Hello,

We run small assembly cells for electronics and light metal goods, and people work right beside the machines. We want a six-axis collaborative robot arm with a camera at the wrist, so that it can find parts that don't lie in fixtures. It needs 900 mm of reach and a 4 kg payload.

Two people move it from cell to cell, so keep it under 25 kg. Every joint should manage at least 150°/s. The base and tool axes need one and a quarter turns end to end, the others at least 270°. We need it to return to a point within 0.1 mm. It must stop when it touches someone with 150 N, and must not fall with its load when the power fails. Operators will guide it by hand and teach points from buttons at the wrist. Nothing may hang outside that could snag a sleeve. The cells see dust and splashes, so IP54.

It bolts to our stands, which have four M10 threads and two 6 mm pin holes, all on a 152 mm circle. Our control cabinet feeds it 48 V DC, a real-time Ethernet bus, a separate camera link and two stop lines through an M23 hybrid plug with 3 + 10 contacts. Tools fit the ISO 9409-1-50-4-M6 pattern, and take 24 V at up to 1 A through M8 plugs with eight and five pins.

We expect to take 1,000 arms a year. It is a mid-priced product: cost counts, but not ahead of accuracy. You are machine builders who assemble by hand at benches, and a tool that only pays back over tens of thousands of shots is out of the question. Our own workshop must be able to change a worn gearbox without destroying anything around it.

Regards,
Head of production engineering

**Design reasoning**

**What the shoulder has to hold**

Reach sets the links: 429 mm upper arm, 411.5 mm forearm and a 106 mm wrist step put the tool axis 946.5 mm from the shoulder axis. The flange stands 113.2 mm off the last joint, so with the wrist bent it gets further out: 429 + 411.5 + √(106² + 113.2²) = 996 mm. That is the load case.

With estimated link masses, the shoulder holds (8.9 × 0.21 + 3.0 × 0.68 + 1.6 × 0.84 + 1.6 × 0.91 + 0.9 × 0.97 + 4 × 1.00) × 9.81 = 114 N m. The same sum from the elbow gives about 48 N m. The wrist holds 8.4 N m, plus 150 N × 0.155 m = 23.3 N m when it presses at the contact limit.

**Layout: how many drives, and where the forearm runs**

| Choice | Options | Decision |
|---|---|---|
| Drive sizes | One size; two; three | Two. Large drives at the wrist add 1.4 kg each in motor and gear: 36 N m more at the shoulder, or 150 in all, and 4 kg more mass. A third size for the elbow needs another set of tools |
| Elbow | Forked, in line; forearm alongside | Alongside, stepped 129.7 mm, so it folds back beside the upper arm |
| Gear | Planetary; strain wave | Strain wave. 0.1 mm at 946 mm is 0.36 arc minutes, less than the usual play of a planetary gear |
| Cables | Outside in a hose; through the joints | Through the joints, so nothing can snag |
| Holding without power | Friction disc brake; sprung pin in a spoked wheel | Pin. A disc brake has no play, but its ring coil must surround the hollow shaft and lengthens each joint |

The elbow stops at 155° each way. At 180° the wrist would come within 17.5 mm of the shoulder axis, inside the shoulder housing.

**Six drives from two sets of parts**

Each drive is a hollow stack in a T-shaped housing: output flange, gear with its crossed roller bearing, frameless motor, brake, encoders and drive board under the cap. Both gears are 100:1.

| Axis | Needs, N m | Rated / peak, N m | Speed |
|---|---|---|---|
| J1 | acceleration only | 125 / 157 | 180°/s |
| J2 | 114 | 125 / 157 | 180°/s |
| J3 | 48 | 125 / 157 | 180°/s |
| J4 | 32, pressing with 150 N | 36 / 54 | 225°/s |
| J5, J6 | less than J4 | 36 / 54 | 225°/s |

The large motor gives 1.6 × 100 × 0.8 = 128 N m through the gear, the small one 0.45 × 100 × 0.8 = 36. The large air gap is 62 mm across and 17.5 long, so the shear in it is 1.6 / (2π × 0.031² × 0.0175) = 15 kPa. That is near what a closed housing can cool. To hold 114 N m for long, J2 gets the high-torque type of size 25 gear, which bears 140; the wrists take size 17.

A 19-bit ring on each output reads steps of 0.0007°, or 0.012 mm at the flange. Two opposite heads cancel its run-out.

**A brake that slips before the gear breaks**

A spring lifts an 8 mm pin between the spokes of a wheel on the motor shaft; a solenoid holds it down at 2 W. A dead stop would overload the gear, so the wheel is held between two friction linings. On the large drives it slips at 126 N × 0.4 × 2 × 21.9 mm = 2.2 N m, or 220 N m at the joint, which is 1.9 times the heaviest static load. The small ones slip at 0.7 N m.

**Links and seams**

At its waist the upper arm is 90 mm outside with a 4 mm wall. At 220 N m the stress is 220,000 / 22,250 = 10 MPa. The forearm, 66 mm at its waist, sees 19 MPa. Both are low for the alloy; the sections are there for stiffness.

Modules meet as a sleeve over a pilot, drawn down by radial countersunk screws: sixteen M4 at a large joint, twelve M3 at a small one. A rubber band hides the screws. At the turning joints its lip also closes on the next housing.

**Pieces at 1,000 arms a year**

| Pieces | Material | Process | What it asks of the shape |
|---|---|---|---|
| Housings, base, link tubes, elbow bend | aluminium A356 | gravity die with cores, machined | 1 mm of stock on machined faces |
| Caps, trims, camera hood and sleeve | PC-ABS | injection moulding | draft, thin even walls |
| Light ring, diffuser | PC | injection moulding | gate off the sealing faces |
| Output flanges, rear plates, encoder parts, seam rings, lens hood, end body, tool flange, camera mount | aluminium 6061-T6 | turning, milling | round forms with few set-ups |
| Motor shafts; cable tubes | 42CrMo4; C45 | turning, hardening, grinding | clear runs for seal lips |
| Brake collars, guides | phosphor bronze | turning | open bores |
| Brake wheels; friction rings; base cover | spring steel; 304; 5052 | laser | flat blanks |
| Bands | NBR | compression moulding | closed rings, 1 % undersize |
| Gaskets | EPDM foam | die cutting | flat, even on the slanted cap seams |
| Brake pins; brake springs | 42CrMo4; spring steel | turning, hardening; coiling | a pin that is round all over |
| Drive, tool and lamp boards | FR4 | reflow soldering | flat outlines, held on pillars |

High-pressure die casting loses: the volume can't carry its tools, and the T-shaped hollows need sand cores.

Gears, motors, bearings, seals, solenoids, encoder rings and heads, camera, buttons and sockets are bought.

**Wires that twist with the joints**

A steel tube, 17 mm in the bore on large joints and 12 mm on small ones, keeps the wires off the spinning shaft. Power, bus and stop lines run from board to board; the camera link passes each drive board by an inline plug. At each joint they are tied on both sides and lie loose between. J6 is worst: 270° over the 111 mm between its ties is about 2,400° per metre, which is to be tested; if the wires don't last, they need more length there.

**Wrist end**

The tool flange carries the ISO pattern. Behind it sit the tool board, a light ring, both M8 sockets and the hand-guiding button. The camera pod has its own lamps and three teaching buttons. Its lens is 77 mm from the tool axis.

**Assembly and service**

Each drive is built complete on the bench. The arm then grows from the base outward, each harness being tied and plugged before the caps go on. To change a gear, take off cap, band and seam screws, unplug the harness, part the link, lift off the drive board and unscrew the encoder carrier. The output flange and gear then come out without breaking a bonded piece; the inner seal, prised out to reach the wave generator's screws, the O-rings, the cable ties and the threadlocker are renewed.

**Check against the brief**

| Target | Verdict |
|---|---|
| 900 mm reach, 4 kg | Reach met: 946.5 mm to the tool axis. Payload not yet shown: 114 of 125 N m with the load at the flange, up to 118 with it centred 100 mm further out, on estimated masses. Weigh the links and measure J2's lasting torque; if that falls short, its motor must grow |
| Under 25 kg | Met: 22.6 kg |
| 150°/s | Met: 180 and 225°/s |
| Travel | Met for each joint by itself: 540° at base and tool, 310° at the elbow, 360° elsewhere. In some poses the software must stop short, to keep the arm off the stand and the camera pod off the forearm |
| 0.1 mm repeatability | To be tested |
| Stop at 150 N | To be tested; force is worked out from motor current |
| No fall without power | Holds the 4 kg load from rest, after a drop of up to 19 mm that the buyer must allow (below). Missed at full speed: the drives must slow the motors before the pins are let go, even when the stop lines drop too. The model lacks this slowing: either stop line cuts the torque and drops the pins at once. To be worked out before release are a delay in both stop channels that no single fault can stretch, and what feeds drives and coils until the motors are slow; the catch, and how far the arm moves until then, are to be tested |
| Hand guiding, buttons | Buttons met; how lightly the arm follows the hand is to be tested |
| Nothing outside | Met for the arm's own wiring; a tool's M8 leads run outside and must be kept short |
| IP54 | To be tested |
| Stand, cabinet, tool pattern, 24 V | Met: 11 mm bolt and 6 mm pin holes on a 152 mm circle; M23 with 3 + 10 contacts; four M6 on 50 mm; M8 with eight and five pins, cut off at 1.6 A, above the 1 A asked |
| Gear change | Met by the steps above; only seals, cable ties and threadlocker are lost |
| 1,000 a year, tooling | Turned parts met: they need no moulds. Dies and moulds for pieces used once an arm, six of the eight castings among them, make only 1,000 shots a year; their payback is not costed, and must be before they are ordered |
| Mid price | Not costed; a priced parts list is needed before release |

Weak spots that stay open; the catch at full speed must be put right:

- The pin may wait 60° of motor turn for a spoke. That is 0.6° at the shoulder, a drop of about 10 mm at the flange; with elbow and wrist it can reach 19 mm. Unless the buyer allows that, the wheels need more spokes, which the pins catch only at a lower speed.
- At full speed the large brake's pin has about 2.6 ms clear between two spokes. I estimate that it rises 1.7 mm in that time. The first 0.5 mm only brings it to the wheel, so it catches 1.2 of the wheel's 1.5 mm if it is let go just as a spoke has passed: a thin margin, to be tested. Let go later in the gap, it catches less, or only grazes the spoke.
- With power off, 150 N leaned on the loaded, outstretched arm makes 263 N m. The brake slips and the arm sinks. Ask the buyer whether people may lean there; if so, the clutch springs must press harder, and the large joints' seams, which hold 270 N m by friction, must hold more.
- Travel is limited by software, without hard stops. J1 and J6 pass one turn, so cabinet and drive must both keep count. These limits must be safety-rated, which isn't shown yet.
- The pod stands 49.6 mm beyond the flange, so on that side tools must stay within about 51 mm of the axis. Whether the buyer's grippers do is still to be asked; if not, the pod must stand further out.

design.py (build123d, millimetres) builds the pieces and their assembly, and ends with product, the parts list, where each made piece names the folder of its shop programs. Part 1 of 3:

FILE: design.py
"""Six-axis collaborative arm with a wrist camera: 900 mm reach, 4 kg payload."""

import math
from collections import defaultdict
from dataclasses import dataclass
from functools import cache
from types import SimpleNamespace

from build123d import *


# ---------------------------------------------------------------- axes
SHOULDER_HEIGHT = 145.2
SHOULDER_OFFSET = 146
UPPER_ARM = 429
ELBOW_OFFSET = 129.7
FOREARM = 411.5
WRIST_OFFSET = 106
FLANGE_OFFSET = 113.2
POSE = (-56, 12, -147, -41, -90, -41)  # J1 to J6, from upright
TRAVEL = (270, 180, 155, 180, 180, 270)  # each way from upright
RATIO = 100
PAYLOAD_KG = 4
CONTACT_N = 150  # the force at which the arm stops

# ---------------------------------------------------------------- fits and standards
STOCK = 1  # on the machined faces of castings
SLIP = 0.04  # off the diameter of a pilot
SEAM_SLIP = 0.03  # off the diameter of a seam's pilot: turned to g7 in H7, so that the radial screws draw the sleeve down on it
SHAFT_FIT = 0.01  # on the diameter of a bearing's ground seat: k5; the outer rings slide in H7
PRESS = 0.04  # interference on the diameter
TUBE_PRESS, PILOT_SLIP = 0.06, 0.06  # the steel cable tube stays tight in its warm aluminium flange, whose pilot leaves room to swell
BOND = 0.06  # glue gap on the diameter
LEAD = 0.5  # lead-in chamfer
EDGE = 0.3  # the break on a cut edge that a hand meets
DRAFT = math.tan(math.radians(0.6))
PITCH = {2.5: 0.45, 3: 0.5, 4: 0.7, 6: 1}
CLEARANCE = {2.5: 2.9, 3: 3.4, 4: 4.5, 6: 6.6, 10: 11}
CAP_HEAD = {2.5: (4.5, 2), 3: (5.5, 2.5), 4: (7, 3), 6: (10, 5)}  # ISO 4762: head, key
SUNK_HEAD = 2.24  # ISO 10642: head over thread
DRILL_POINT = 118
SEAM_PIN, SEAM_PIN_ANGLE = (3, 8), 180
PIN_FLOAT = 0.5  # each way along its slot
BAND_STRETCH = 0.01
LIP_T, LIP_L, LIP_LAP, LIP_PRESS = 0.9, 3, 1.5, 0.4  # a joint band's lip: thick, long, over the housing's nose, lifted by it
NOSE_STEP, NOSE_L, NOSE_GAP = 1, 2, 0.2  # that nose: under the barrel, long, clear of the collar
RING_SQUEEZE, RING_ROOM = 0.25, 0.5  # an O-ring's groove: shallower than its cord by this share, and wider by this
SKIRT_T, SKIRT_GAP = 0.8, 0.4  # the rim of a moulding that hides its gasket, and the seam that it leaves
GASKET_T, GASKET_W, LIGHT_GASKET_T = 2, 3, 1


def squeezed(t):
    """Foam is fitted at two thirds of its thickness, and drawn at all of it."""
    return round(t * 2 / 3, 1)


def seam(d, screw, count, lead, length, turns=False):
    """Where two modules meet: a sleeve over a pilot, and a ring of radial screws under a rubber band. At a joint the band's lip lies beyond the screws."""
    heads = {4: 9.2, 3: 7}[screw]
    band_w = heads + LIP_LAP
    band_t, sleeve_t, screw_l = {4: (2.5, 4, 12), 3: (2, 3, 8)}[screw]
    return SimpleNamespace(d=d, screw=screw, screw_l=screw_l, count=count, lead=lead, band_w=band_w, sleeve_t=sleeve_t, turns=turns,
                           r=d / 2, floor_r=d / 2 - band_t, bore_r=d / 2 - band_t - sleeve_t,
                           screw_z=lead + (heads if turns else band_w) / 2, length=length)


ARM_SEAM = seam(110, 3, 16, 2.5, 14)
ELBOW_SEAM = seam(86, 3, 12, 3, 13.5)
WRIST_SEAM = seam(76, 3, 8, 1.5, 12)

# ---------------------------------------------------------------- joints
PLATE_T, PLATE_SPIGOT, PLATE_BOSS = 7, 2, 3.5  # rear plate
STATOR_WALL = 3  # the sleeve round a stator
ROTOR_HUB, ROTOR_WEB, ROTOR_RIM = 2.5, 4, 5.5  # the large rotor is hollowed from both sides
ROTOR_RECESS = (19, 1.5)  # the small one clears the rear plate's boss: radius, depth
DIAMOND_PRESS, DIAMOND_SLIP, DIAMOND_LAND = 0.02, 0.02, 0.3  # the output's pin: on its shank, off its head, and its lands as a share of the head's size
DIAMOND_HEAD, DIAMOND_ROOM = 1, 0.3  # its head is this much wider than its shank, and ends this far from the floor of its hole
WAVE_H, WAVE_FREE, WAVES = 1, 1.9, 4  # wave springs, fitted and free
BOARD_T = 1.6
BOARD_PILLAR = 15
LEAD_HOLE, GROMMET_D = 7, 9
ANCHOR_R, ANCHOR_ANGLE = 5, 35  # the tie anchor beside the cable tube
ANCHOR_T, ANCHOR_W, LEG_HOLE = 0.8, 4, 1.3
WHEEL_LIFT, WHEEL_T = 2, 1.5  # brake wheel
SPOKE_TIP, SPOKE_GAP, FLANK_L, FLANK_ANGLE = 1.2, 0.4, 2.5, 43  # a spoke's end, clear of the pin's neck, and the flats that meet the pin
LINING_T, LINING_FRICTION, FRICTION_T, SHIM_T, JOURNAL_FLAT = 0.5, 0.4, 0.8, 0.2, 1  # its slip clutch
HUB_T, HUB_PITCH, CARRIER_PITCH = 5.5, 1, 0.5  # encoder hub and carrier
CODE_T, HEAD_T, GAP_SHIM_T = 1.5, 1.6, 1  # encoder rings and heads, and the shim that sets the output ring's gap
SEAL_LEAD, RELIEF_DEEP, RELIEF_W = 20, 0.35, 1.3  # the cable tube's cone, in degrees, and its thread relief
PIN_D, PIN_NECK_R, PIN_POCKET, PIN_STROKE = 8, 1.7, 5, 2.5  # brake pin
STRIKE_R, STRIKE_H = 3.7, 2.3  # the band of it that the spokes strike, clear of the guide
PIN_Z, GUIDE_Z, GUIDE_D = (-5.5, 7.5), (-6, 14), 13  # the ends of the pin and of its guide, from the rear plate's top
VENT_D = 1.5  # lets the air in under the rising pin
WINDOW_Z = (WHEEL_LIFT - 0.5, WHEEL_LIFT + WHEEL_T + 0.5)  # where the spokes run through guide and pin
SPRING_D, SPRING_WIRE, SPRING_COILS, SPRING_FREE = 5, 0.45, 7, 11  # 3.5 N with the brake open, 1.9 N with it shut
SPRING_FITTED = PIN_Z[0] + PIN_POCKET - GUIDE_Z[0]
SOLENOID_D, SOLENOID_L, SOLENOID_NOSE, PLUNGER_R = 15, 20, (9, 1), 2
NOSE_Z, SOLENOID_TOP = PIN_Z[1] + PIN_STROKE, GUIDE_Z[1] + SOLENOID_L
GUIDE_TAPPED = NOSE_Z - 1.5 * SOLENOID_NOSE[1]
TRIM_LIP = (1, 2, 0.4)  # thick, high, play
NOTCH_W, BADGE_H = 7, 0.6


class Joint:
    """Sizes of one joint size. z runs from the output toward the cap; the side port crosses at z = 0 and points along +x."""

    def __init__(j, name):
        def pick(large, small):
            return large if name == "Large" else small

        j.name = name
        j.r = pick(59, 43)
        j.face = pick(80, 59)  # to the next link
        j.crown = pick(75, 60)
        j.rim = pick((2, 62), (7, 46))  # the trim's lower edge, opposite the port and over it
        j.skirt = pick((18, 65), (17, 49))  # its upper edge
        j.crown_round = pick(6, 5)
        j.bank_r, j.bank_h, j.badge_r = pick(((41.5, 45), 2, 38.5), ((28.5, 31.5), 1.5, 26.5))  # the crown's dish, and the disc that stands in it
        j.pillar_r = pick(50, 35)
        j.pillar_angles = pick((45, 135, 225, 315), (60, 180, 300))
        # At the loosest fit the seam holds 270 or 75 N m by friction: more than the brake lets through.
        j.seam = seam(2 * j.r, pick(4, 3), pick(16, 12), pick(5, 3), pick(15.5, 12.5), turns=True)
        j.mouth = j.seam.lead + j.seam.band_w - LIP_LAP - j.face
        j.labyrinth_z = j.seam.length + 0.8 - j.face

        # Walls and output flange
        j.wall = pick(4, 3)
        j.inner_r = j.r - j.wall
        j.cap_t = pick(2.4, 2)
        j.flange_z, j.dish_z, j.output_z = pick((-76, -70, -65), (-57, -52, -48))
        j.dish_r = pick(31, 22)
        j.pilot_r, j.pilot_h = pick((16, 10), (11, 8))
        j.output_screw, j.output_circle, j.output_pin = pick(((6, 16), 24, (5, 12)), ((4, 10), 17, SEAM_PIN))
        j.pin_head_d, j.pin_head_h = j.output_pin[0] + DIAMOND_HEAD, j.dish_z + j.output_pin[1] - j.output_z
        j.tube_seal = pick((25, 38, 7), (17, 28, 5))
        j.tube_r = j.tube_seal[0] / 2
        j.stem_r, j.tube_bore_r, j.tube_thread = pick((11, 8.5, 20), (7.5, 6, 14))
        j.flange_ring, j.gear_ring = pick(((35, 1.5), (75, 1.5)), ((25, 1), (55, 1.5)))  # O-rings that shut the grease in: bore, cord

        # Strain wave gear with its crossed roller bearing
        j.gear_size = pick("25, high torque", "17")
        j.gear_r, j.gear_z = pick((53.5, -25), (39, -18))
        j.spline_t, j.lug_t = pick((10, 6), (7, 3))
        j.spline_pilot_r, j.spline_pilot_h = pick((35, 3), (25, 2.5))
        j.cup_r = pick(31, 21.3)
        j.race_r, j.race_w, j.race_outer_r = pick((34, 15, 43), (24, 11, 31.5))
        j.output_seal = (2 * j.race_r, 2 * j.race_r + 8, 3)
        j.gear_screw, j.gear_circle = pick(((4, 25), 48), ((3, 16), 35.5))
        j.wave_screw, j.wave_circle = pick(((3, 10), 14.5), ((2.5, 8), 10.25))
        j.tube_seal_top = j.gear_z - j.spline_t - j.wave_screw[0] - 0.5
        j.track_top = j.tube_seal_top - (j.tube_r - j.stem_r) / math.tan(math.radians(SEAL_LEAD))

        # Motor, shaft and bearings
        j.bulkhead_t = pick(9, 6)
        j.front_bearing = pick((35, 47, 7), (25, 32, 4))
        j.rear_bearing = pick((30, 42, 7), (20, 32, 7))
        j.shaft_seal = pick((35, 42, 4), (25, 32, 4))
        j.seal_z = j.gear_z + j.spline_pilot_h
        j.spring_z = j.seal_z + j.shaft_seal[2] + pick(1.5, 1)
        j.front_z = j.spring_z + WAVE_H
        j.hub_z = j.front_z + j.front_bearing[2]
        j.shaft_z, j.shaft_bore_r = pick((-29, 11.5), (-21, 8))
        j.shoulder_r, j.rotor_bore_r, j.rotor_r = pick((20, 18.5, 31), (14, 12, 21.5))
        j.stator_r, j.stack_z, j.stack_h, j.coil_h = pick((42.5, -7.5, 17.5, 3.5), (30, -4.5, 10, 2))
        j.coil_r, j.slots, j.poles = pick((32.5, 24, 20), (23, 18, 16))
        j.hub_r = pick(27, 18.5)
        j.sleeve_r = j.stator_r + STATOR_WALL
        j.deck = pick(23, 17)  # top of the rear plate
        j.sleeve_z = j.deck - PLATE_T
        j.rear_z = j.sleeve_z - PLATE_SPIGOT
        # The rear bearing is held both ways and takes the wave generator's thrust; the front one floats on a light spring.
        j.clip_d, j.clip_t = pick((44.5, 1.75), (33.7, 1.2))  # groove to DIN 472
        j.preload_spring, j.preload_n = pick(((41, 46.5, 0.45), 40), ((28, 31.5, 0.25), 14))
        j.plate_r, j.plate_flat, j.board_flat = j.inner_r - 1, pick(45, 34), pick(44, 31.5)
        j.plate_screw, j.plate_circle, j.boss_r = pick(((4, 16), 46.5, 4.5), ((3, 16), 34.5, 4))
        j.lead_r, j.lead_angle = pick((38.5, 200), (28.5, 225))

        # Brake, encoders and board
        j.pin_r, j.pin_angle = pick((37, 90), (28, 105))
        j.spokes, j.spoke_root = pick((6, 12), (4, 11))  # at full speed the pin rises past the wheel's edge between two spokes
        # The wheel lies between two linings and slips at 2.2 or 0.7 N m: twice the heaviest load, and two thirds of what the gear bears for a moment.
        j.journal_r, j.friction_r = pick((17.45, 26), (12.45, 17.5))
        j.clutch_spring, j.clutch_n, j.shim = pick(((36, 45, 0.5), 126, (35, 45)), ((25.5, 32.5, 0.3), 60, (25, 35)))
        j.motor_code = pick((21, 26), (16, 20))
        j.output_code, j.carrier_flats = pick(((13.5, 17), 23), ((10.5, 14), 17))
        j.wheel_z = j.deck + WHEEL_LIFT
        j.friction_z = j.wheel_z + WHEEL_T + LINING_T
        j.flats_z = j.friction_z - 0.3
        j.nut_z = j.friction_z + (FRICTION_T + WAVE_H + SHIM_T)
        j.code_z = j.nut_z + HUB_T
        j.shaft_top = j.code_z - 1.5
        j.board_z = j.deck + BOARD_PILLAR
        j.board_top = j.board_z + BOARD_T
        j.carrier_z, j.carrier_top = j.shaft_top + 0.5, j.board_z - 0.5
        j.stem_top = j.shaft_top + 1
        j.thread_z = j.stem_top + GAP_SHIM_T
        j.gap_shim = (j.tube_thread, j.tube_thread + 2, GAP_SHIM_T)
        j.tube_top, j.board_hole_r = j.board_z + 0.3, j.tube_thread / 2 + 1  # the tube ends inside the board's hole, with 1.3 to spare along its axis
        j.anchor_l = j.board_hole_r + 4 - ANCHOR_R
        j.anchor_legs = [(j.anchor_l - 1.2, y) for y in (1.6, -1.6)]
        j.tie_h = pick(9, 3.7)
        j.cap_pillar = pick(25, 20)
        j.pad_z = j.board_top + j.cap_pillar

        # The air gaps are 62 across and 17.5 long, or 43 and 10: the motors' torques ask under 16 kPa there, which a shut housing can cool.
        # At 80 % efficiency the motors give 128 and 36 N m without end; the large gear, a high-torque type, bears 140.
        j.motor_nm, j.rated_nm, j.peak_nm, j.speed = pick((1.6, 125, 157, 180), (0.45, 36, 54, 225))
        j.grams = pick(dict(stator=455, rotor=195, inner=300, outer=570, spline=440, cup=70, wave=170),
                       dict(stator=130, rotor=68, inner=110, outer=220, spline=170, cup=30, wave=65))


LARGE, SMALL = Joint("Large"), Joint("Small")
SIZES = (LARGE, LARGE, LARGE, SMALL, SMALL, SMALL)
PLATE_ANGLES = (30, 150, 270)


@dataclass(eq=False)
class Housing:
    """A T-shaped housing. Its side port ends in a collar for the next joint, or in a spigot for a link."""
    joint: Joint
    seam: SimpleNamespace
    reach: float

    @property
    def has_collar(self):
        return self.seam is self.joint.seam


SHOULDER_HOUSING = Housing(LARGE, LARGE.seam, SHOULDER_OFFSET - LARGE.face)
ARM_HOUSING = Housing(LARGE, ARM_SEAM, 69)
FOREARM_HOUSING = Housing(SMALL, WRIST_SEAM, 52)
WRIST_HOUSING = Housing(SMALL, SMALL.seam, WRIST_OFFSET - SMALL.face)

# ---------------------------------------------------------------- base and links
BASE_R, BASE_FOOT, BASE_H = 89, 8, SHOULDER_HEIGHT - LARGE.face
BASE_WALL = 6
BASE_CIRCLE, BASE_PAD, POCKET_W = 76, 12, 27
BASE_BOLT_ANGLES = (45, 135, 225, 315)
HATCH_R, COVER_R, COVER_T, COVER_CIRCLE = 38, 52, 2, 46
SOCKET_Y, SOCKET_Z, SOCKET_PAD, SOCKET_THREAD, SOCKET_L = 87, 27, 32, (20, 1.5), 12
EARTH_AT, LUG_T, BASE_POST = (-43.5, 0, BASE_FOOT + 4), 0.8, (5.5, 45, BASE_FOOT)
BASE_TIE_Z = 18

BEND_RISE, BEND_RUN, BEND_BELLY = ELBOW_OFFSET - LARGE.face, 74, 52
LINK_WALL = 4
BEND_MARK = (2, 2.5)  # the dimple in line with the forearm's pin: across, from the seam
BEND_POST = (0, 5.5, -16)  # the foot of the tie post beside the elbow's axis
UPPER_TUBE = SimpleNamespace(length=UPPER_ARM - 2 * ARM_HOUSING.reach, seams=(ARM_SEAM, ARM_SEAM), waist_r=45, waist_at=0.5, far_x=1)
FORE_TUBE = SimpleNamespace(length=FOREARM - BEND_RUN - FOREARM_HOUSING.reach, seams=(ELBOW_SEAM, WRIST_SEAM), waist_r=33, waist_at=0.6, far_x=-1)

# ---------------------------------------------------------------- end module: z from the flange face, the camera toward +x
TOOL_BOSS_R, TOOL_BOSS_H, TOOL_RECESS_R, TOOL_RECESS_H, TOOL_CIRCLE = 31.5, 6, 15.75, 6, 25  # ISO 9409-1-50-4-M6
TOOL_SINK = 6.5  # the broken mouths of the holes on the tool's side
LIGHT_Z, BODY_Z, BODY_TOP = 14, 19, FLANGE_OFFSET - SMALL.face
POST_R, WINDOW_W, POST_CIRCLE, POST_SUNK = (32, 39), 22, 35.5, 1.5
POST_ANGLES, POST_PIN_ANGLE, WINDOW_ANGLE = range(0, 360, 60), 7.5, 30
LIGHT_R, LIGHT_GASKET_R = (POST_R[1] + 0.2, SMALL.r - 0.2), (POST_R[1] + 0.2, SMALL.r - 0.5)
GATE_TAB_R, GATE_TAB_T, GATE_TAB_AT = 3, 3, LIGHT_R[0] - 2  # the tab in the light ring's bore that takes its gate
TOOL_BOARD_R, TOOL_PILLAR, TIE_PILLAR = 30.5, 5, 30
TOOL_BOARD_FEET = ((6, 25), (6, -25), (-6, 0))
PORT_Z, PORT_ANGLES, BUTTON_Z, BUTTON_ANGLE = 39, (-90, -135), 37, 55
SPOT_R = SMALL.r - 0.8  # spot faces of sockets and button
BUTTON_THREAD, BUTTON_L, PORT_THREAD, PORT_L = (12, 0.75), 9, (10, 0.75), 11
BUTTON_RING = (12, 0.6)  # the O-ring under a button's rim

LENS_X = 77
POD_T, POD_FULL = 2.5, 3  # wall; 2 would be an ellipse
POD_RIM, POD_FACE, POD_END, POD_FLOOR, POD_SEAM, POD_SHOULDER, POD_TOP = -49.6, -49, -46.6, -44.6, 11, 30, 57
SLEEVE_ROWS = ((POD_RIM, 45, 61), (-20, 49, 65), (POD_SEAM, 51, 68))  # z, depth, width
BEZEL_T, LENS_RING_R = 1.6, 13  # the raised rims round the diffuser and round the lens
POD_CROWN, POD_TAPER = (20, 26), 0.07
STRIP_W, STRIP_Z, STRIP_DEEP = 18, 22, 0.4
POD_BUTTON_ANGLES = (0, 39, 70)
POD_BUTTON_SEATS, BUTTON_NUT = ((0, 2.2), (1, 3.7), (0.7, 3)), (15, 2)  # depths of the flats for each rim and its nut
SLEEVE_TOP, SLEEVE_REBATE = POD_SEAM - SKIRT_GAP, POD_SEAM - squeezed(GASKET_T)
NECK_W, NECK_ROOT, NECK_TOP, NECK_X, NECK_ROUND = 36, 46, 44, 60, 5
NECK_HOLE, NECK_HOLE_Z, NECK_SCREWS, NECK_TAPE_W = 11, 36.5, (-12, 12), 6
SHELF_Z, SHELF_T, SHELF_W, SHELF_X = 22, 4, 54, 97
POD_PILLARS = [(LENS_X + x, y) for x in (-9, 9) for y in (-19, 19)]
LAMP_PILLAR = 10
LAMP_Z, FRONT_SCREW_Z = POD_FLOOR + LAMP_PILLAR, POD_FACE + 1.2
POD_PILLAR = round(SHELF_Z - LAMP_Z - BOARD_T)
HOOD_BOSSES = ((92, -9), (92, 9), (LENS_X, 23))
CAMERA_BOX, LENS_D, LENS_Z, WINDOW_D, WINDOW_SEAT = (23, 26, 40), 16, POD_END + 2.5, 16, POD_END + 1
BAFFLE_R = (6.8, 7.7)  # the lens hood's nose, which lines the diffuser's hole
CAMERA_SCREWS = ((LENS_X + 2, -9), (LENS_X + 2, 9))


# ================================================================ features
def polar(r, angle):
    return r * math.cos(math.radians(angle)), r * math.sin(math.radians(angle))


def spaced(count):
    """Even angles that straddle +x."""
    return [(k + 0.5) * 360 / count for k in range(count)]


def port(reach):
    """The plane of a side port, looking out of it."""
    return Plane(origin=(reach, 0, 0), x_dir=(0, 0, 1), z_dir=(1, 0, 0))


def slant(j, edge):
    """The plane of a trim's edge, which rises toward the port."""
    low, high = edge
    return Plane(origin=(0, 0, (low + high) / 2), x_dir=(2 * j.r, 0, high - low), z_dir=(low - high, 0, 2 * j.r))


def half_section(*corners):
    """A sketch through corners (r, z). A third number chamfers its corner, or rounds it if it is negative."""
    with BuildSketch() as sketch:
        Polygon(*[c[:2] for c in corners], align=None)
        for r, z, size in (c for c in corners if len(c) == 3):
            corner = sketch.vertices().sort_by_distance((r, z, 0))[0]
            if size > 0:
                chamfer(corner, size)
            else:
                fillet(corner, -size)
    return Plane.XZ * sketch.sketch


def revolved(*corners, on=Plane.XY, mode=Mode.ADD):
    revolve(on * half_section(*corners), Axis(on.origin, on.z_dir), mode=mode)


def ring(r0, r1, z0, z1, edge=0, **how):
    """A ring or a disc, with its edges chamfered if edge is given."""
    revolved(*[(r, z, edge) if edge and r else (r, z) for r, z in ((r0, z0), (r1, z0), (r1, z1), (r0, z1))], **how)


def bored(r, mouth, floor, on=Plane.XY):
    """A seat with a lead-in at its mouth."""
    inward = math.copysign(LEAD, floor - mouth)
    revolved((0, mouth), (r + LEAD, mouth), (r, mouth + inward), (r, floor), (0, floor), on=on, mode=Mode.SUBTRACT)


def flats(half, z):
    """Two flats, from z upward."""
    with Locations((half + 5, 0, z), (-half - 5, 0, z)):
        Box(10, 40, 10, align=(Align.CENTER, Align.CENTER, Align.MIN), mode=Mode.SUBTRACT)


@dataclass
class Holes:
    """A pattern of like holes. Each place is a mouth, with z pointing out of the work."""
    name: str
    kind: str  # drill, tap or ream
    d: float
    depth: float
    places: list
    through: bool = False
    fine: float = 0  # a pitch that isn't coarse
    sink: float = 0
    counterbore: tuple = ()

    @property
    def pitch(self):
        return self.fine or PITCH[self.d]

    @property
    def mouth_d(self):
        return self.counterbore[0] if self.counterbore else self.d

    @property
    def drill_d(self):
        return self.d - (self.pitch if self.kind == "tap" else 0.2 if self.kind == "ream" else 0)

    @property
    def drill_depth(self):
        return self.depth + (0 if self.through or self.kind == "drill" else 2 * self.pitch if self.kind == "tap" else 0.7)

    @property
    def point(self):
        return self.drill_d / 2 / math.tan(math.radians(DRILL_POINT / 2))


def drilled(*patterns):
    for h in patterns:
        r, core, above = h.d / 2, h.drill_d / 2, 0.2
        wide = h.mouth_d / 2
        mouth = [(h.sink / 2 + above, above), (wide, wide - h.sink / 2)] if h.sink else [(wide, above)]
        if h.counterbore:
            mouth += [(wide, -h.counterbore[1]), (r, -h.counterbore[1])]
        end = [(0, -h.depth)] if h.through else [(0, -h.drill_depth - h.point)]
        if not h.through and h.kind != "drill":
            end = [(core, -h.depth), (core, -h.drill_depth), *end]
        tool = Solid.revolve(half_section((0, above), *mouth, (r, -h.depth), *end).face(), 360, Axis.Z)
        add([place * tool for place in h.places], mode=Mode.SUBTRACT)


def up(points, z):
    return [Pos(x, y, z) for x, y in points]


def down(points, z):
    return [Pos(x, y, z) * Rot(180, 0, 0) for x, y in points]


def circle(r, angles):
    return [polar(r, a) for a in angles]


def radial(r, angles, z, on=Plane.XY):
    return [on.location * Rot(0, 0, a) * Pos(r, 0, z) * Rot(0, 90, 0) for a in angles]


def closed_curve(points):
    """A smooth closed wire of two halves, through an even number of points."""
    n = len(points)
    way = lambda k: (8 * (points[(k + 1) % n] - points[k - 1]) - (points[(k + 2) % n] - points[k - 2])) / 12
    return Wire([Edge.make_spline([points[k % n] for k in range(a, a + n // 2 + 1)], [way(a), way((a + n // 2) % n)],
                                  parameters=list(range(n // 2 + 1)), scale=False) for a in (0, n // 2)])


def ring_groove(size):
    """Inner and outer radius and depth of the face groove for an O-ring."""
    bore, cord = size
    return bore / 2 - RING_ROOM / 2, bore / 2 + cord + RING_ROOM / 2, cord * (1 - RING_SQUEEZE)


def sleeve_holes(s, on):
    return Holes("seam screws", "drill", CLEARANCE[s.screw], s.sleeve_t + 0.5, radial(s.floor_r, spaced(s.count), s.screw_z, on), True, sink=SUNK_HEAD * s.screw)


def pin_place(s, on):
    return radial(s.floor_r, [SEAM_PIN_ANGLE], s.screw_z, on)[0]


def slot_ends(s):
    """A collar's slot is open toward its end, so that the joint comes off with its pin in place; a link's stays under the band."""
    return s.screw_z - PIN_FLOAT, s.length + SEAM_PIN[0] if s.turns else s.screw_z + PIN_FLOAT


def cut_pin_slot(s, on):
    """The pin only clocks a seam: along the axis the shoulder places it."""
    near, far = slot_ends(s)
    with BuildSketch(Plane(pin_place(s, on)).offset(1)) as slot:
        with Locations((s.screw_z - (near + far) / 2, 0)):
            SlotCenterToCenter(far - near, SEAM_PIN[0] + SLIP)
    extrude(slot.sketch, amount=-s.sleeve_t - 1.5, mode=Mode.SUBTRACT)


def spigot_bore(s):
    return s.bore_r - 2 * s.screw + 1


def spigot_holes(s, on):
    deep = s.bore_r - spigot_bore(s) + 0.5
    return (Holes("seam screws", "tap", s.screw, deep, radial(s.bore_r, spaced(s.count), s.screw_z, on), True),
            Holes("seam pin", "ream", SEAM_PIN[0], deep, radial(s.bore_r, [SEAM_PIN_ANGLE], s.screw_z, on), True))


def collar_bore(s):
    return s.bore_r - 2.5


def cut_collar(j, on):
    """The collar that slides over a joint's output flange, and carries its seam ring and band."""
    s = j.seam
    revolved((s.r + 2, 0), (s.floor_r, 0), (s.floor_r, s.length, LEAD), (0, s.length), (0, s.length + 2), (s.r + 2, s.length + 2), on=on, mode=Mode.SUBTRACT)
    bored(s.bore_r, s.length, j.face + j.flange_z, on)
    drilled(sleeve_holes(s, on))
    cut_pin_slot(s, on)


def cut_spigot(s, on):
    """The spigot that carries a link."""
    r, end = s.bore_r - SEAM_SLIP / 2, s.length - 0.5
    revolved((s.r + 2, 0), (r, 0), (r, end, LEAD), (0, end), (0, end + 2), (s.r + 2, end + 2), on=on, mode=Mode.SUBTRACT)
    drilled(*spigot_holes(s, on))


# ================================================================ housings
PRINT = 20  # how far a sand core runs on into the die


def saddle(r, port_r, reach, rise):
    """The blend from a side port into the barrel: widest on the diagonals, and rise high above and below the port."""
    sunk, flank = r - 0.15, (math.asin(port_r / r) + math.pi / 2) / 2
    ribs = []
    for k in range(48):
        cos, sin = polar(1, 45 + k * 7.5)
        start = Vector(reach, port_r * sin, port_r * cos)
        foot = Vector(sunk * math.cos(flank * sin), sunk * math.sin(flank * sin), (port_r + rise) * cos)
        knee = Vector((sunk * sunk - start.Y * foot.Y) / foot.X, start.Y, start.Z)
        ribs.append((start, knee, foot))
    rows = [closed_curve([a * (1 - t) ** 2 + b * 2 * t * (1 - t) + c * t * t for a, b, c in ribs]) for t in (0, 0.2, 0.4, 0.6, 0.8, 1)]
    root = closed_curve([Vector(0, c.Y * 0.9, c.Z) for a, b, c in ribs])
    return Solid(Shell([Face(rows[0]), *Shell.make_loft(rows).faces(), *Shell.make_loft([rows[-1], root], ruled=True).faces(), Face(root)]))


@cache
def housing_skin(h):
    j, s, on = h.joint, h.seam, port(h.reach)
    port_r = min(s.r, j.r - 0.4)
    with BuildPart() as skin:
        ring(0, j.r, j.mouth - STOCK, j.crown, on=Plane.XY.rotated((0, 0, 170)))
        add(saddle(j.r, port_r, h.reach + STOCK, j.rim[1] - 0.5 - port_r))
        ring(0, (s.floor_r if h.has_collar else s.bore_r) + STOCK, 0, s.length + STOCK, on=on)
        split(bisect_by=slant(j, j.rim).offset(STOCK), keep=Keep.BOTTOM)
    return skin.part


@cache
def housing_room(h):
    j, s = h.joint, h.seam
    wide = min(s.r - j.wall, j.inner_r - 0.5)
    throat = collar_bore(s) if h.has_collar else spigot_bore(s)
    with BuildPart() as room:
        ring(0, j.inner_r, j.mouth - PRINT, j.rim[1] + PRINT, on=Plane.XY.rotated((0, 0, 170)))
        revolved((0, -h.reach), (wide, -h.reach), (wide, -7, -2), (throat, -3), (throat, s.length + PRINT), (0, s.length + PRINT), on=port(h.reach))
    return room.part


@cache
def bulkhead(j):
    """The wall that carries the gear, with the stator's sleeve and the front bearing's hub, as cast"""
    eye, seat, floor = j.front_bearing[0] / 2 + 0.5, j.front_bearing[1] / 2, j.gear_z + j.bulkhead_t
    pilot, sleeve, hub = j.spline_pilot_r - STOCK, j.stator_r - STOCK, j.hub_r
    with BuildPart() as wall:
        revolved((eye, j.seal_z - STOCK), (pilot, j.seal_z - STOCK, -1.5), (pilot, j.gear_z - STOCK),
                 (j.inner_r - 1, j.gear_z - STOCK, -1.5), (j.inner_r + 1, j.gear_z - STOCK - 2),
                 (j.inner_r + 1, floor + 2.5), (j.inner_r - 1.5, floor, -1.5), (j.sleeve_r, floor, -1.5), (j.sleeve_r, j.sleeve_z + STOCK), (sleeve, j.sleeve_z + STOCK),
                 (sleeve, floor, -2), (hub, floor, -2), (hub, j.hub_z + STOCK), (seat - STOCK, j.hub_z + STOCK),
                 (seat - STOCK, j.spring_z + STOCK, -1.5), (eye, j.spring_z + STOCK))
        with BuildSketch(Plane.XY.offset(floor)):
            with PolarLocations(j.plate_circle, len(PLATE_ANGLES), PLATE_ANGLES[0]):
                Circle(j.boss_r)
        extrude(amount=j.sleeve_z + STOCK - floor)
        if j is SMALL:  # ribs out to the barrel
            with BuildSketch(Plane.XY.offset(floor)):
                with PolarLocations(j.plate_circle, len(PLATE_ANGLES), PLATE_ANGLES[0]):
                    Rectangle(j.inner_r + 1.5 - j.plate_circle, j.wall + 1, align=(Align.MIN, Align.CENTER))
            extrude(amount=j.sleeve_z - STOCK - floor)
    return wall.part


def gear_holes(j):
    return Holes("gear screws", "tap", j.gear_screw[0], j.bulkhead_t + 0.5, down(circle(j.gear_circle, spaced(12)), j.gear_z), True)


def sleeve_top_holes(j):
    return Holes("rear plate screws", "tap", j.plate_screw[0], 10.5, up(circle(j.plate_circle, PLATE_ANGLES), j.sleeve_z))


def housing(h):
    j = h.joint
    with BuildPart() as part:
        add(housing_skin(h))
        add(housing_room(h), mode=Mode.SUBTRACT)
        split(bisect_by=slant(j, j.rim), keep=Keep.BOTTOM)
        add(bulkhead(j))
        # Output end: the nose that the band's lip runs on, labyrinth, gear face, pilot and seal seat
        ring(0, j.r + 1, j.mouth - 2, j.mouth, mode=Mode.SUBTRACT)
        ring(j.r - NOSE_STEP, j.r + 1, j.mouth, j.mouth + NOSE_L, mode=Mode.SUBTRACT)
        ring(0, j.seam.floor_r + NOSE_GAP, j.mouth, j.labyrinth_z, mode=Mode.SUBTRACT)
        ring(0, j.gear_r + 0.4, j.gear_z - 2, j.gear_z, mode=Mode.SUBTRACT)
        bored(j.spline_pilot_r, j.gear_z, j.seal_z)
        bored(j.shaft_seal[1] / 2, j.seal_z, j.seal_z + j.shaft_seal[2])
        # Cap end: plate face, stator seat and bearing seat
        ring(0, j.plate_r + 0.4, j.sleeve_z, j.sleeve_z + 2, mode=Mode.SUBTRACT)
        bored(j.stator_r, j.sleeve_z, j.stack_z)
        ring(0, j.hub_r + 1, j.hub_z, j.hub_z + 2, mode=Mode.SUBTRACT)
        bored(j.front_bearing[1] / 2, j.hub_z, j.spring_z)
        ring(0, j.shaft_seal[1] / 2 - 1.2, j.seal_z, j.hub_z, mode=Mode.SUBTRACT)
        drilled(gear_holes(j), sleeve_top_holes(j))
        if h.has_collar:
            cut_collar(j, port(h.reach))
        else:
            cut_spigot(h.seam, port(h.reach))
    return part.part


def make_shoulder_housing():
    return housing(SHOULDER_HOUSING)


def make_arm_housing():
    return housing(ARM_HOUSING)


def make_forearm_housing():
    return housing(FOREARM_HOUSING)


def make_wrist_housing():
    return housing(WRIST_HOUSING)


# ================================================================ base
def scallops(r, angles, width, z0, z1, draft, floor_round=0):
    """Round-ended pockets that open outward, wider at z1 by their draft."""
    with BuildPart() as pocket:
        with BuildSketch(Plane.XY.offset(z0)):
            with Locations((r + 15, 0)):
                SlotCenterToCenter(30, width)
        extrude(amount=z1 - z0, taper=-draft)
        if floor_round:
            fillet(pocket.edges().group_by(Axis.Z)[0], floor_round)
    return [pocket.part.rotate(Axis.Z, a) for a in angles]


def socket_pad(width, y0, y1):
    with BuildPart() as pad:
        with BuildSketch(Plane.XZ.offset(-y1)):
            with BuildLine():
                Polyline((width / 2, SOCKET_Z), (width / 2 + 1, 0), (-width / 2 - 1, 0), (-width / 2, SOCKET_Z))
                ThreePointArc((-width / 2, SOCKET_Z), (0, SOCKET_Z + width / 2), (width / 2, SOCKET_Z))
            make_face()
        extrude(amount=y1 - y0)
    return pad.part


@cache
def base_skin():
    s = LARGE.seam
    with BuildPart() as skin:
        revolved((0, -STOCK), (BASE_R, -STOCK), (BASE_R - 0.4, BASE_FOOT, -8), (s.r, BASE_H), (s.r - 0.5, BASE_H + STOCK),
                 (s.floor_r + STOCK + 0.5, BASE_H + STOCK), (s.floor_r + STOCK, BASE_H + s.length + STOCK), (0, BASE_H + s.length + STOCK))
        add(socket_pad(SOCKET_PAD, 60, SOCKET_Y + 3).split(Plane(origin=(0, SOCKET_Y + 1.8, 0), z_dir=(0, 1, 0.025)), Keep.BOTTOM))
        add(scallops(BASE_CIRCLE, BASE_BOLT_ANGLES, POCKET_W, BASE_PAD + STOCK, BASE_H, 2, 2), mode=Mode.SUBTRACT)
    return skin.part


@cache
def base_room():
    top = BASE_H + LARGE.seam.length + PRINT
    with BuildPart() as room:
        revolved((0, -PRINT), (HATCH_R, -PRINT), (HATCH_R, BASE_FOOT), (BASE_R - BASE_WALL - 1, BASE_FOOT, -3),
                 (LARGE.r - BASE_WALL + 2, BASE_H - 5, -2), (collar_bore(LARGE.seam), BASE_H - 1), (collar_bore(LARGE.seam), top), (0, top))
        add(scallops(BASE_CIRCLE, BASE_BOLT_ANGLES, POCKET_W + 2 * BASE_WALL, BASE_FOOT - 1, BASE_H, 2), mode=Mode.SUBTRACT)
        with Locations(*up(circle(BASE_CIRCLE, (0, 180)), BASE_FOOT)):
            Cylinder(8, 10, mode=Mode.SUBTRACT)
        with Locations(EARTH_AT):
            Cylinder(5, 6, align=(Align.CENTER, Align.CENTER, Align.MAX), mode=Mode.SUBTRACT)
        with BuildSketch(Plane.XZ.offset(6 - SOCKET_Y)):  # cored out behind the socket
            with Locations((0, SOCKET_Z)):
                Circle(SOCKET_PAD / 2 - 4)
        extrude(amount=25)
    return room.part


def base_holes():
    socket = Pos(0, SOCKET_Y, SOCKET_Z) * Rot(-90, 0, 0)
    return dict(bolts=Holes("floor bolts", "drill", CLEARANCE[10], BASE_PAD + STOCK, up(circle(BASE_CIRCLE, BASE_BOLT_ANGLES), BASE_PAD + STOCK), True, counterbore=(20, STOCK)),
                pins=Holes("floor pins", "ream", 6, 7, down(circle(BASE_CIRCLE, (0, 180)), 0)),
                cover=Holes("cover screws", "tap", 3, BASE_FOOT - COVER_T - 0.5, down(circle(COVER_CIRCLE, BASE_BOLT_ANGLES), COVER_T + 0.5), True),
                post=Holes("tie post", "tap", 3, BASE_FOOT - COVER_T - 0.5, [Pos(*BASE_POST)], True),
                earth=Holes("earth screw", "tap", 4, 6.2, [Pos(*EARTH_AT)]),
                socket=Holes("socket", "tap", SOCKET_THREAD[0], 7, [socket], True, fine=SOCKET_THREAD[1]))


def make_base():
    with BuildPart() as part:
        add(base_skin())
        add(base_room(), mode=Mode.SUBTRACT)
        split(bisect_by=Plane.XY, keep=Keep.TOP)
        revolved((BASE_R - LEAD, 0), (BASE_R, 0), (BASE_R, LEAD), mode=Mode.SUBTRACT)  # the foot's edge is broken
        bored(COVER_R + 0.5, 0, COVER_T + 0.5)
        with Locations((0, SOCKET_Y + 5, SOCKET_Z)):
            Box(2 * SOCKET_PAD, 10, 3 * SOCKET_Z, mode=Mode.SUBTRACT)
        cut_collar(LARGE, Plane.XY.offset(BASE_H))
        drilled(*base_holes().values())
    return part.part


def cover_holes():
    return Holes("screws", "drill", CLEARANCE[3], COVER_T, down(circle(COVER_CIRCLE, BASE_BOLT_ANGLES), 0), True, sink=SUNK_HEAD * 3)


def make_base_cover():
    with BuildPart() as part:
        ring(0, COVER_R, 0, COVER_T)
        drilled(cover_holes())
    return part.part


# ================================================================ links
def tube_ends(t):
    return Plane.XY, Plane(origin=(0, 0, t.length), x_dir=(t.far_x, 0, 0), z_dir=(0, 0, -1))


def waisted(t, near, far, inset):
    """A round body with a waist between the corners of its two ends."""
    with BuildPart() as body:
        with BuildSketch(Plane.XZ):
            with BuildLine():
                far = [(r, t.length - z) for r, z in far]
                Polyline(*near[::-1], (0, near[0][1]), (0, far[0][1]), *far)
                ThreePointArc(far[-1], (t.waist_r - inset, t.waist_at * t.length), near[-1])
            make_face()
        revolve(axis=Axis.Z)
    return body.part


def tube_skin(t):
    return waisted(t, *[[(s.r, -STOCK), (s.r, s.length)] for s in t.seams], 0)


def tube_room(t):
    return waisted(t, *[[(s.bore_r - STOCK, -PRINT), (s.bore_r - STOCK, s.length + 2), (s.r - LINK_WALL - 2, s.length + 7)] for s in t.seams], LINK_WALL)


def link_tube(t):
    with BuildPart() as part:
        add(tube_skin(t))
        add(tube_room(t), mode=Mode.SUBTRACT)
        for s, end in zip(t.seams, tube_ends(t)):
            revolved((0, -2), (s.r + 1, -2), (s.r + 1, EDGE + 1), (s.r - EDGE, 0), (0, 0), on=end, mode=Mode.SUBTRACT)  # the end face and its broken edge
            near, far = s.lead, s.lead + s.band_w  # the band's groove, with both edges broken
            revolved((s.floor_r, near), (s.r - EDGE, near), (s.r + 1, near - EDGE - 1), (s.r + 1, far + EDGE + 1), (s.r - EDGE, far), (s.floor_r, far), on=end, mode=Mode.SUBTRACT)
            bored(s.bore_r, 0, s.length, end)
            drilled(sleeve_holes(s, end))
            cut_pin_slot(s, end)
    return part.part


def make_upper_arm():
    return link_tube(UPPER_TUBE)


def make_forearm():
    return link_tube(FORE_TUBE)


def bend_body(wall):
    """A quarter bend that narrows from the elbow joint to the forearm: conic blends from one end circle, round the mitre, to the other."""
    r0, r1, half = LARGE.r - wall, ELBOW_SEAM.r - wall, math.sqrt(0.5)
    faces = []
    for start in (45, 135, 225, 315):
        corners = (polar(1, start), polar(1 / half, start + 45), polar(1, start + 90))
        net = [[(r0 * u, r0 * v, BEND_RISE), (r0 * u, (BEND_BELLY - wall) * v, r1 * u), (BEND_RUN, r1 * v, r1 * u)] for u, v in corners]
        faces.append(Face.make_bezier_surface(net, [[a * b for b in (1, half, 1)] for a in (1, half, 1)]))
    edges = ShapeList(edge for face in faces for edge in face.edges())
    return Solid(Shell([*faces, Face(Wire(edges.group_by(Axis.Z)[-1])), Face(Wire(edges.group_by(Axis.X)[-1]))]))


@cache
def bend_skin():
    with BuildPart() as skin:
        add(bend_body(0))
        for s, r, end in ((LARGE.seam, LARGE.seam.floor_r, Plane.XY.offset(BEND_RISE)), (ELBOW_SEAM, ELBOW_SEAM.bore_r, port(BEND_RUN))):
            ring(0, s.r - 0.4, 0, STOCK, on=end)
            ring(0, r + STOCK, 0, s.length + STOCK, on=end)
    return skin.part


@cache
def bend_room():
    with BuildPart() as room:
        add(bend_body(LARGE.wall))
        for s, r, end in ((LARGE.seam, collar_bore(LARGE.seam), Plane.XY.offset(BEND_RISE)), (ELBOW_SEAM, spigot_bore(ELBOW_SEAM), port(BEND_RUN))):
            revolved((r, 1), (r, -3), (s.r, -9), (s.r, 1), on=end, mode=Mode.SUBTRACT)
            ring(0, r, -1, s.length + PRINT, on=end)
        revolved((0, 0), (4, 0), (4.5, -14), (0, -14), on=Plane(origin=BEND_POST), mode=Mode.SUBTRACT)
    return room.part


def bend_holes():
    return (Holes("tie post", "tap", 3, 6, [Pos(*BEND_POST)]),
            Holes("mark", "drill", BEND_MARK[0], 0.5, radial(ELBOW_SEAM.r, [SEAM_PIN_ANGLE], -BEND_MARK[1], port(BEND_RUN))))


def make_elbow_bend():
    with BuildPart() as part:
        add(bend_skin())
        add(bend_room(), mode=Mode.SUBTRACT)
        cut_collar(LARGE, Plane.XY.offset(BEND_RISE))
        cut_spigot(ELBOW_SEAM, port(BEND_RUN))
        drilled(*bend_holes())
    return part.part


# ================================================================ caps, trim and seams
def cover_r(j, z):
    """Trim and cap share one drafted outside."""
    return j.r + (sum(j.rim) / 2 - z) * DRAFT


def drafted(j, inset, z0, z1, crown_round=0, **how):
    edge = (-crown_round,) if crown_round else ()
    revolved((0, z0), (cover_r(j, z0) - inset, z0), (cover_r(j, z1) - inset, z1, *edge), (0, z1), **how)


def dish(j, z, wider=0):
    """The hollow of a crown at height z, with the disc that stands in it."""
    floor = z - j.bank_h
    revolved((0, floor + BADGE_H), (j.badge_r - wider - BADGE_H, floor + BADGE_H), (j.badge_r - wider, floor),
             (j.bank_r[0] + wider, floor), (j.bank_r[1] + wider, z), (0, z), mode=Mode.SUBTRACT)


@cache
def cap_skin(j):
    with BuildPart() as skin:
        drafted(j, 0, j.skirt[0] - 5, j.crown, j.crown_round)
        dish(j, j.crown)
        add(scallops(j.pillar_r, j.pillar_angles, NOTCH_W, j.pad_z + j.cap_t, j.crown + 1, 1.5), mode=Mode.SUBTRACT)
    return skin.part


@cache
def cap_room(j):
    with BuildPart() as room:
        drafted(j, j.cap_t, j.skirt[0] - 6, j.crown - j.cap_t, j.crown_round - j.cap_t)
        dish(j, j.crown - j.cap_t, 0.5)
        add(scallops(j.pillar_r, j.pillar_angles, NOTCH_W + 3, j.pad_z, j.crown, 1.5), mode=Mode.SUBTRACT)
        with Locations(*up(circle(j.pillar_r, j.pillar_angles), j.pad_z)):
            Cylinder(CLEARANCE[3] / 2, 2 * j.cap_t)
    return room.part


def cap(j):
    with BuildPart() as part:
        add(cap_skin(j))
        add(cap_room(j), mode=Mode.SUBTRACT)
        split(bisect_by=slant(j, j.skirt), keep=Keep.TOP)
    return part.part


@cache
def trim_skin(j):
    with BuildPart() as skin:
        drafted(j, 0, j.rim[0] - 5, j.crown)
        split(bisect_by=slant(j, j.skirt), keep=Keep.BOTTOM)
        drafted(j, j.cap_t + TRIM_LIP[2], j.rim[0] - 5, j.crown)  # the lip that the cap sits on
        split(bisect_by=slant(j, j.skirt).offset(TRIM_LIP[1]), keep=Keep.BOTTOM)
    return skin.part


@cache
def trim_room(j):
    with BuildPart() as room:
        drafted(j, SKIRT_T, j.rim[0] - 6, j.crown)  # the gasket's rebate
        split(bisect_by=slant(j, j.rim).offset(squeezed(GASKET_T)), keep=Keep.BOTTOM)
        drafted(j, j.cap_t + TRIM_LIP[2] + TRIM_LIP[0], j.rim[0] - 6, j.crown)
        split(bisect_by=slant(j, j.skirt).offset(TRIM_LIP[1]), keep=Keep.BOTTOM)
    return room.part


def trim(j):
    with BuildPart() as part:
        add(trim_skin(j))
        add(trim_room(j), mode=Mode.SUBTRACT)
        split(bisect_by=slant(j, j.rim).offset(SKIRT_GAP), keep=Keep.TOP)
    return part.part


def gasket_axes(j):
    """Half axes of the outer and the inner edge."""
    stretch = 1 / slant(j, j.rim).z_dir.Z
    return [(r * stretch, r) for r in (j.r - SKIRT_T, j.r - SKIRT_T - GASKET_W)]


def gasket(j):
    outer, inner = gasket_axes(j)
    with BuildPart() as part:
        with BuildSketch():
            Ellipse(*outer)
            Ellipse(*inner, mode=Mode.SUBTRACT)
        extrude(amount=GASKET_T)
    return part.part


def band_radii(s):
    """Bore and outside as moulded: the whole section is drawn in by the stretch, and lies flush once it is on."""
    return [r - BAND_STRETCH * s.floor_r for r in (s.floor_r, s.r)]


def band(s):
    """At its moulded size, so drawn into its seat. At a joint its lip closes round the housing's greased nose, and may lie anywhere along it."""
    (bore, r), root, tip = band_radii(s), s.band_w - LIP_L, s.band_w
    bead = r - NOSE_STEP - LIP_PRESS
    lip = [(r, root), (r - LIP_PRESS, tip), (bead + 0.25, tip), (bead, tip - 0.25), (bead, tip - 0.5), (bead + 0.25, tip - 0.9), (r - LIP_T, root), (bore, root)]
    with BuildPart() as part:
        revolved((bore, 0), (r, 0, -0.5), *(lip if s.turns else [(r, tip, -0.5), (bore, tip)]))
    return part.part


def seam_ring(j):
    with BuildPart() as part:
        ring(j.seam.floor_r + BOND, j.r, 0, j.seam.lead, LEAD)
    return part.part


def make_elbow_band():
    return band(ELBOW_SEAM)


def make_arm_band():
    return band(ARM_SEAM)


def make_forearm_band():
    return band(WRIST_SEAM)


# ================================================================ made pieces of the drives
def flange_holes(j):
    s, web = j.seam, j.output_z - j.dish_z
    on = Plane.XY.offset(-j.face)
    return dict(screws=Holes("output screws", "drill", CLEARANCE[j.output_screw[0]], web, up(circle(j.output_circle, spaced(8)), j.output_z), True),
                pin=Holes("output pin", "ream", j.output_pin[0], web, up(circle(j.output_circle, [0]), j.output_z), True),
                seam=Holes("seam screws", "tap", s.screw, s.screw_l - s.sleeve_t + 1.5, radial(s.bore_r, spaced(s.count), s.screw_z, on)),
                seam_pin=Holes("seam pin", "ream", SEAM_PIN[0], SEAM_PIN[1] - s.sleeve_t + 0.5, radial(s.bore_r, [SEAM_PIN_ANGLE], s.screw_z, on)))


def output_flange(j):
    r, pilot, top, seat = j.seam.bore_r - SEAM_SLIP / 2, j.pilot_r - PILOT_SLIP / 2, j.output_z + j.pilot_h, j.dish_z + 2
    with BuildPart() as part:
        revolved((j.dish_r, j.flange_z, LEAD), (r, j.flange_z, LEAD), (r, j.output_z, LEAD), (pilot, j.output_z), (pilot, top, LEAD),
                 (j.tube_r - TUBE_PRESS / 2, top, LEAD), (j.tube_r - TUBE_PRESS / 2, seat), (j.tube_bore_r, seat), (j.tube_bore_r, j.dish_z, -1.5), (j.dish_r, j.dish_z, -1))
        r0, r1, deep = ring_groove(j.flange_ring)
        ring(r0, r1, j.output_z - deep, j.output_z, mode=Mode.SUBTRACT)
        drilled(*flange_holes(j).values())
    return part.part


def cable_tube(j):
    """Turns with the output, clear of the motor shaft: it keeps the wires off that and carries the output encoder.
    Thread and stem pass the inner seal untouched, and a cone opens its lip onto the hardened track."""
    foot, neck = j.dish_z + 2, j.tube_thread / 2
    with BuildPart() as part:
        revolved((j.tube_bore_r, foot, 0.3), (j.tube_r, foot, 0.3), (j.tube_r, j.track_top), (j.stem_r, j.tube_seal_top), (j.stem_r, j.stem_top),
                 (neck, j.stem_top), (neck, j.tube_top, 0.3), (j.tube_bore_r, j.tube_top, 0.3))
        ring(neck - RELIEF_DEEP, neck, j.stem_top, j.stem_top + RELIEF_W, mode=Mode.SUBTRACT)
    return part.part

def encoder_carrier(j):
    """Screwed down on a shim on the cable tube's shoulder, which its recess centres. It comes off with its ring, and then the joint comes apart."""
    r, pilot, neck, top = j.tube_thread / 2, j.output_code[0] - BOND / 2, j.carrier_flats / 2 + 1, j.code_z + CODE_T
    recess = j.gap_shim[1] / 2 + 0.1
    with BuildPart() as part:
        revolved((recess, j.carrier_z, LEAD), (j.output_code[1], j.carrier_z, 0.2), (j.output_code[1], j.code_z), (pilot, j.code_z), (pilot, top, 0.3),
                 (neck, top), (neck, j.carrier_top, 0.3), (r, j.carrier_top), (r, j.thread_z), (recess, j.thread_z))
        flats(j.carrier_flats / 2, top)
    return part.part


def shaft_holes(j):
    """Their threads end below the seal's hardened track."""
    return Holes("wave generator screws", "tap", j.wave_screw[0], 4.8, down(circle(j.wave_circle, spaced(4)), j.shaft_z))


def motor_shaft(j):
    front, rear, end = (j.front_bearing[0] + SHAFT_FIT) / 2, (j.rear_bearing[0] + SHAFT_FIT) / 2, j.rear_bearing[0] / 2
    seat_top = j.rear_z + j.rear_bearing[2] - LEAD
    with BuildPart() as part:
        revolved((j.shaft_bore_r, j.shaft_z, 0.3), (front, j.shaft_z, LEAD), (front, j.hub_z), (j.shoulder_r, j.hub_z), (j.shoulder_r, j.stack_z),
                 (j.rotor_bore_r - BOND / 2, j.stack_z), (j.rotor_bore_r - BOND / 2, j.rear_z, LEAD), (rear, j.rear_z), (rear, seat_top), (end, seat_top + LEAD),
                 (end, j.shaft_top, 0.8), (j.shaft_bore_r, j.shaft_top, 0.3))
        drilled(shaft_holes(j))
    return part.part


def brake_place(j):
    return Rot(0, 0, j.pin_angle) * Pos(j.pin_r, 0, j.deck)


def plate_holes(j):
    return (Holes("plate screws", "drill", CLEARANCE[j.plate_screw[0]], PLATE_T, up(circle(j.plate_circle, PLATE_ANGLES), j.deck), True),
            Holes("pillars", "tap", 3, PLATE_T, up(circle(j.pillar_r, j.pillar_angles), j.deck), True),
            Holes("motor leads", "drill", GROMMET_D, PLATE_T + PLATE_SPIGOT, up([polar(j.lead_r, j.lead_angle)], j.deck), True),
            Holes("brake vent", "drill", VENT_D, PLATE_T + PLATE_SPIGOT + GUIDE_Z[0], up([polar(j.pin_r, j.pin_angle)], j.deck + GUIDE_Z[0]), True))


def clip_groove(j):
    return j.rear_z - j.clip_t - 0.1, j.rear_z


def rear_plate(j):
    seat, spigot, lip, mouth = j.rear_bearing[1] / 2, j.stator_r - SLIP / 2, j.rear_z + j.rear_bearing[2], j.rear_z - PLATE_BOSS
    boss = j.clip_d / 2 + 1.7
    with BuildPart() as part:
        revolved((seat, mouth, LEAD), (boss, mouth, LEAD), (boss, j.rear_z), (spigot, j.rear_z, LEAD), (spigot, j.sleeve_z), (j.plate_r, j.sleeve_z, LEAD),
                 (j.plate_r, j.deck, LEAD), (seat - 3, j.deck), (seat - 3, lip), (seat, lip))
        ring(0, j.clip_d / 2, *clip_groove(j), mode=Mode.SUBTRACT)
        split(bisect_by=Plane.YZ.offset(j.plate_flat), keep=Keep.BOTTOM)  # cable way to the side port
        bored(GUIDE_D / 2, 0, GUIDE_Z[0], Plane(brake_place(j)))
        drilled(*plate_holes(j))
    return part.part


def brake_collar(j):
    """Clamped between the rear bearing and the encoder hub. The wheel slips on its journal, whose flats drive the friction ring."""
    r, foot, face = (j.rear_bearing[0] + 2 * SLIP) / 2, j.rear_z + j.rear_bearing[2], j.wheel_z - LINING_T
    with BuildPart() as part:
        revolved((r, foot, 0.3), (r + 2, foot), (r + 2, j.deck + LEAD), (j.friction_r, j.deck + LEAD), (j.friction_r, face),
                 (j.journal_r, face), (j.journal_r, j.nut_z, 0.3), (r, j.nut_z))
        flats(j.journal_r - JOURNAL_FLAT, j.flats_z)
    return part.part


def brake_wheel(j):
    """Each spoke meets the pin with a flat, 0.8 from its end. It is the softer of the two, and is renewed with the linings."""
    root, tip, (back, out) = j.friction_r - 1.5, j.pin_r - PIN_NECK_R - SPOKE_GAP, polar(FLANK_L, FLANK_ANGLE)
    side = ((tip, SPOKE_TIP / 2), (tip - back, SPOKE_TIP / 2 + out), (root, j.spoke_root / 2))
    with BuildPart() as part:
        with BuildSketch() as star:
            Circle(j.friction_r)
            with PolarLocations(0, j.spokes):
                Polygon(*[(x, -y) for x, y in side[::-1]], *side, align=None)
            fillet([v for v in star.vertices() if math.hypot(v.X, v.Y) > tip - back], 0.5)
            fillet([v for v in star.vertices() if abs(math.hypot(v.X, v.Y) - j.friction_r) < 0.01], 3)
            Circle(j.journal_r + 0.15, mode=Mode.SUBTRACT)
        extrude(amount=WHEEL_T)
    return part.part


def friction_ring(j):
    """Presses the upper lining on the wheel."""
    bore = j.journal_r + 0.1
    with BuildPart() as part:
        with BuildSketch(mode=Mode.PRIVATE) as hole:
            Circle(bore)
            Rectangle(2 * (bore - JOURNAL_FLAT), 3 * bore, mode=Mode.INTERSECT)
        with BuildSketch():
            Circle(j.friction_r)
            add(hole.sketch, mode=Mode.SUBTRACT)
        extrude(amount=FRICTION_T)
    return part.part


def hub_holes(j):
    return Holes("hook spanner", "drill", 2.5, 3, radial(j.motor_code[1], (0, 180), j.nut_z + HUB_T / 2))


def encoder_hub(j):
    """A nut, run down hard on the brake collar: that fixes the height of the clutch spring and of the motor encoder's ring, which it carries."""
    r, pilot, top = j.rear_bearing[0] / 2, j.motor_code[0] - BOND / 2, j.code_z + 1
    with BuildPart() as part:
        revolved((r, j.nut_z), (j.motor_code[1], j.nut_z, 0.3), (j.motor_code[1], j.code_z), (pilot, j.code_z), (pilot, top, 0.3),
                 (j.output_code[1] + 1, top), (j.output_code[1] + 1, j.shaft_top), (r, j.shaft_top))
        drilled(hub_holes(j))
    return part.part


def make_brake_pin():
    """A spool. Held down, its neck lets the spokes by; let go, the band under it rises into their way, sharp edge first. That band never touches the guide."""
    r, pocket, (foot, top), (low, high) = PIN_D / 2 - 0.04, SPRING_D / 2 + 0.25, PIN_Z, WINDOW_Z
    with BuildPart() as part:
        revolved((pocket, foot), (r, foot, 0.3), (r, low - STRIKE_H), (STRIKE_R, low - STRIKE_H), (STRIKE_R, low), (PIN_NECK_R, low), (PIN_NECK_R, high),
                 (r, high), (r, top, 0.3), (0, top), (0, foot + PIN_POCKET), (pocket, foot + PIN_POCKET))
    return part.part


def make_brake_spring():
    with BuildPart() as part:
        ring(SPRING_D / 2 - SPRING_WIRE, SPRING_D / 2, 0, SPRING_FITTED)
    return part.part


def make_brake_guide():
    """Pressed into the rear plate. One bore bears the pin below, behind and above the wheel, and centres the solenoid."""
    r, bore, nose, (foot, top) = (GUIDE_D + PRESS) / 2, PIN_D / 2, SOLENOID_NOSE[0] / 2, GUIDE_Z
    with BuildPart() as part:
        revolved((bore, foot), (r, foot, LEAD), (r, top, LEAD), (nose, top), (nose, GUIDE_TAPPED), (bore, GUIDE_TAPPED))
        with Locations((-PIN_NECK_R, 0, WINDOW_Z[0])):
            Box(GUIDE_D, 2 * GUIDE_D, WINDOW_Z[1] - WINDOW_Z[0], align=(Align.MAX, Align.CENTER, Align.MIN), mode=Mode.SUBTRACT)
    return part.part


def drive_board(j):
    with BuildPart() as part:
        with BuildSketch():
            Circle(j.plate_r)
            split(bisect_by=Plane.YZ.offset(j.board_flat), keep=Keep.BOTTOM)
            Circle(j.board_hole_r, mode=Mode.SUBTRACT)
            for r, angle, width in ((j.pin_r, j.pin_angle, SOLENOID_D + 2), (j.lead_r + LEAD_HOLE / 2 - 0.8, j.lead_angle, LEAD_HOLE)):
                with PolarLocations(r + 15, 1, angle):
                    SlotCenterToCenter(30, width, mode=Mode.SUBTRACT)
            with Locations(*circle(j.pillar_r, j.pillar_angles)):
                Circle(1.6, mode=Mode.SUBTRACT)
            with Locations(*[tuple(point(place, *leg, 0)[:2]) for place in anchor_places(j) for leg in j.anchor_legs]):
                Circle(LEG_HOLE / 2, mode=Mode.SUBTRACT)
        extrude(amount=BOARD_T)
    return part.part


# ================================================================ bought parts of the drives
def stator(j):
    top = j.stack_z + j.stack_h
    with BuildPart() as part:
        ring(j.rotor_r + 0.6, j.stator_r - BOND / 2, j.stack_z, top)
        with BuildSketch(Plane.YZ.offset(j.coil_r)):
            with Locations((0, j.stack_z + j.stack_h / 2)):
                RectangleRounded(2 * math.pi * j.coil_r / j.slots - 0.3, j.stack_h + 2 * j.coil_h, 2.5)
        coil = extrude(amount=j.stator_r - 2 - j.coil_r, mode=Mode.PRIVATE)
        with PolarLocations(0, j.slots, j.lead_angle):
            add(coil)
    return part.part
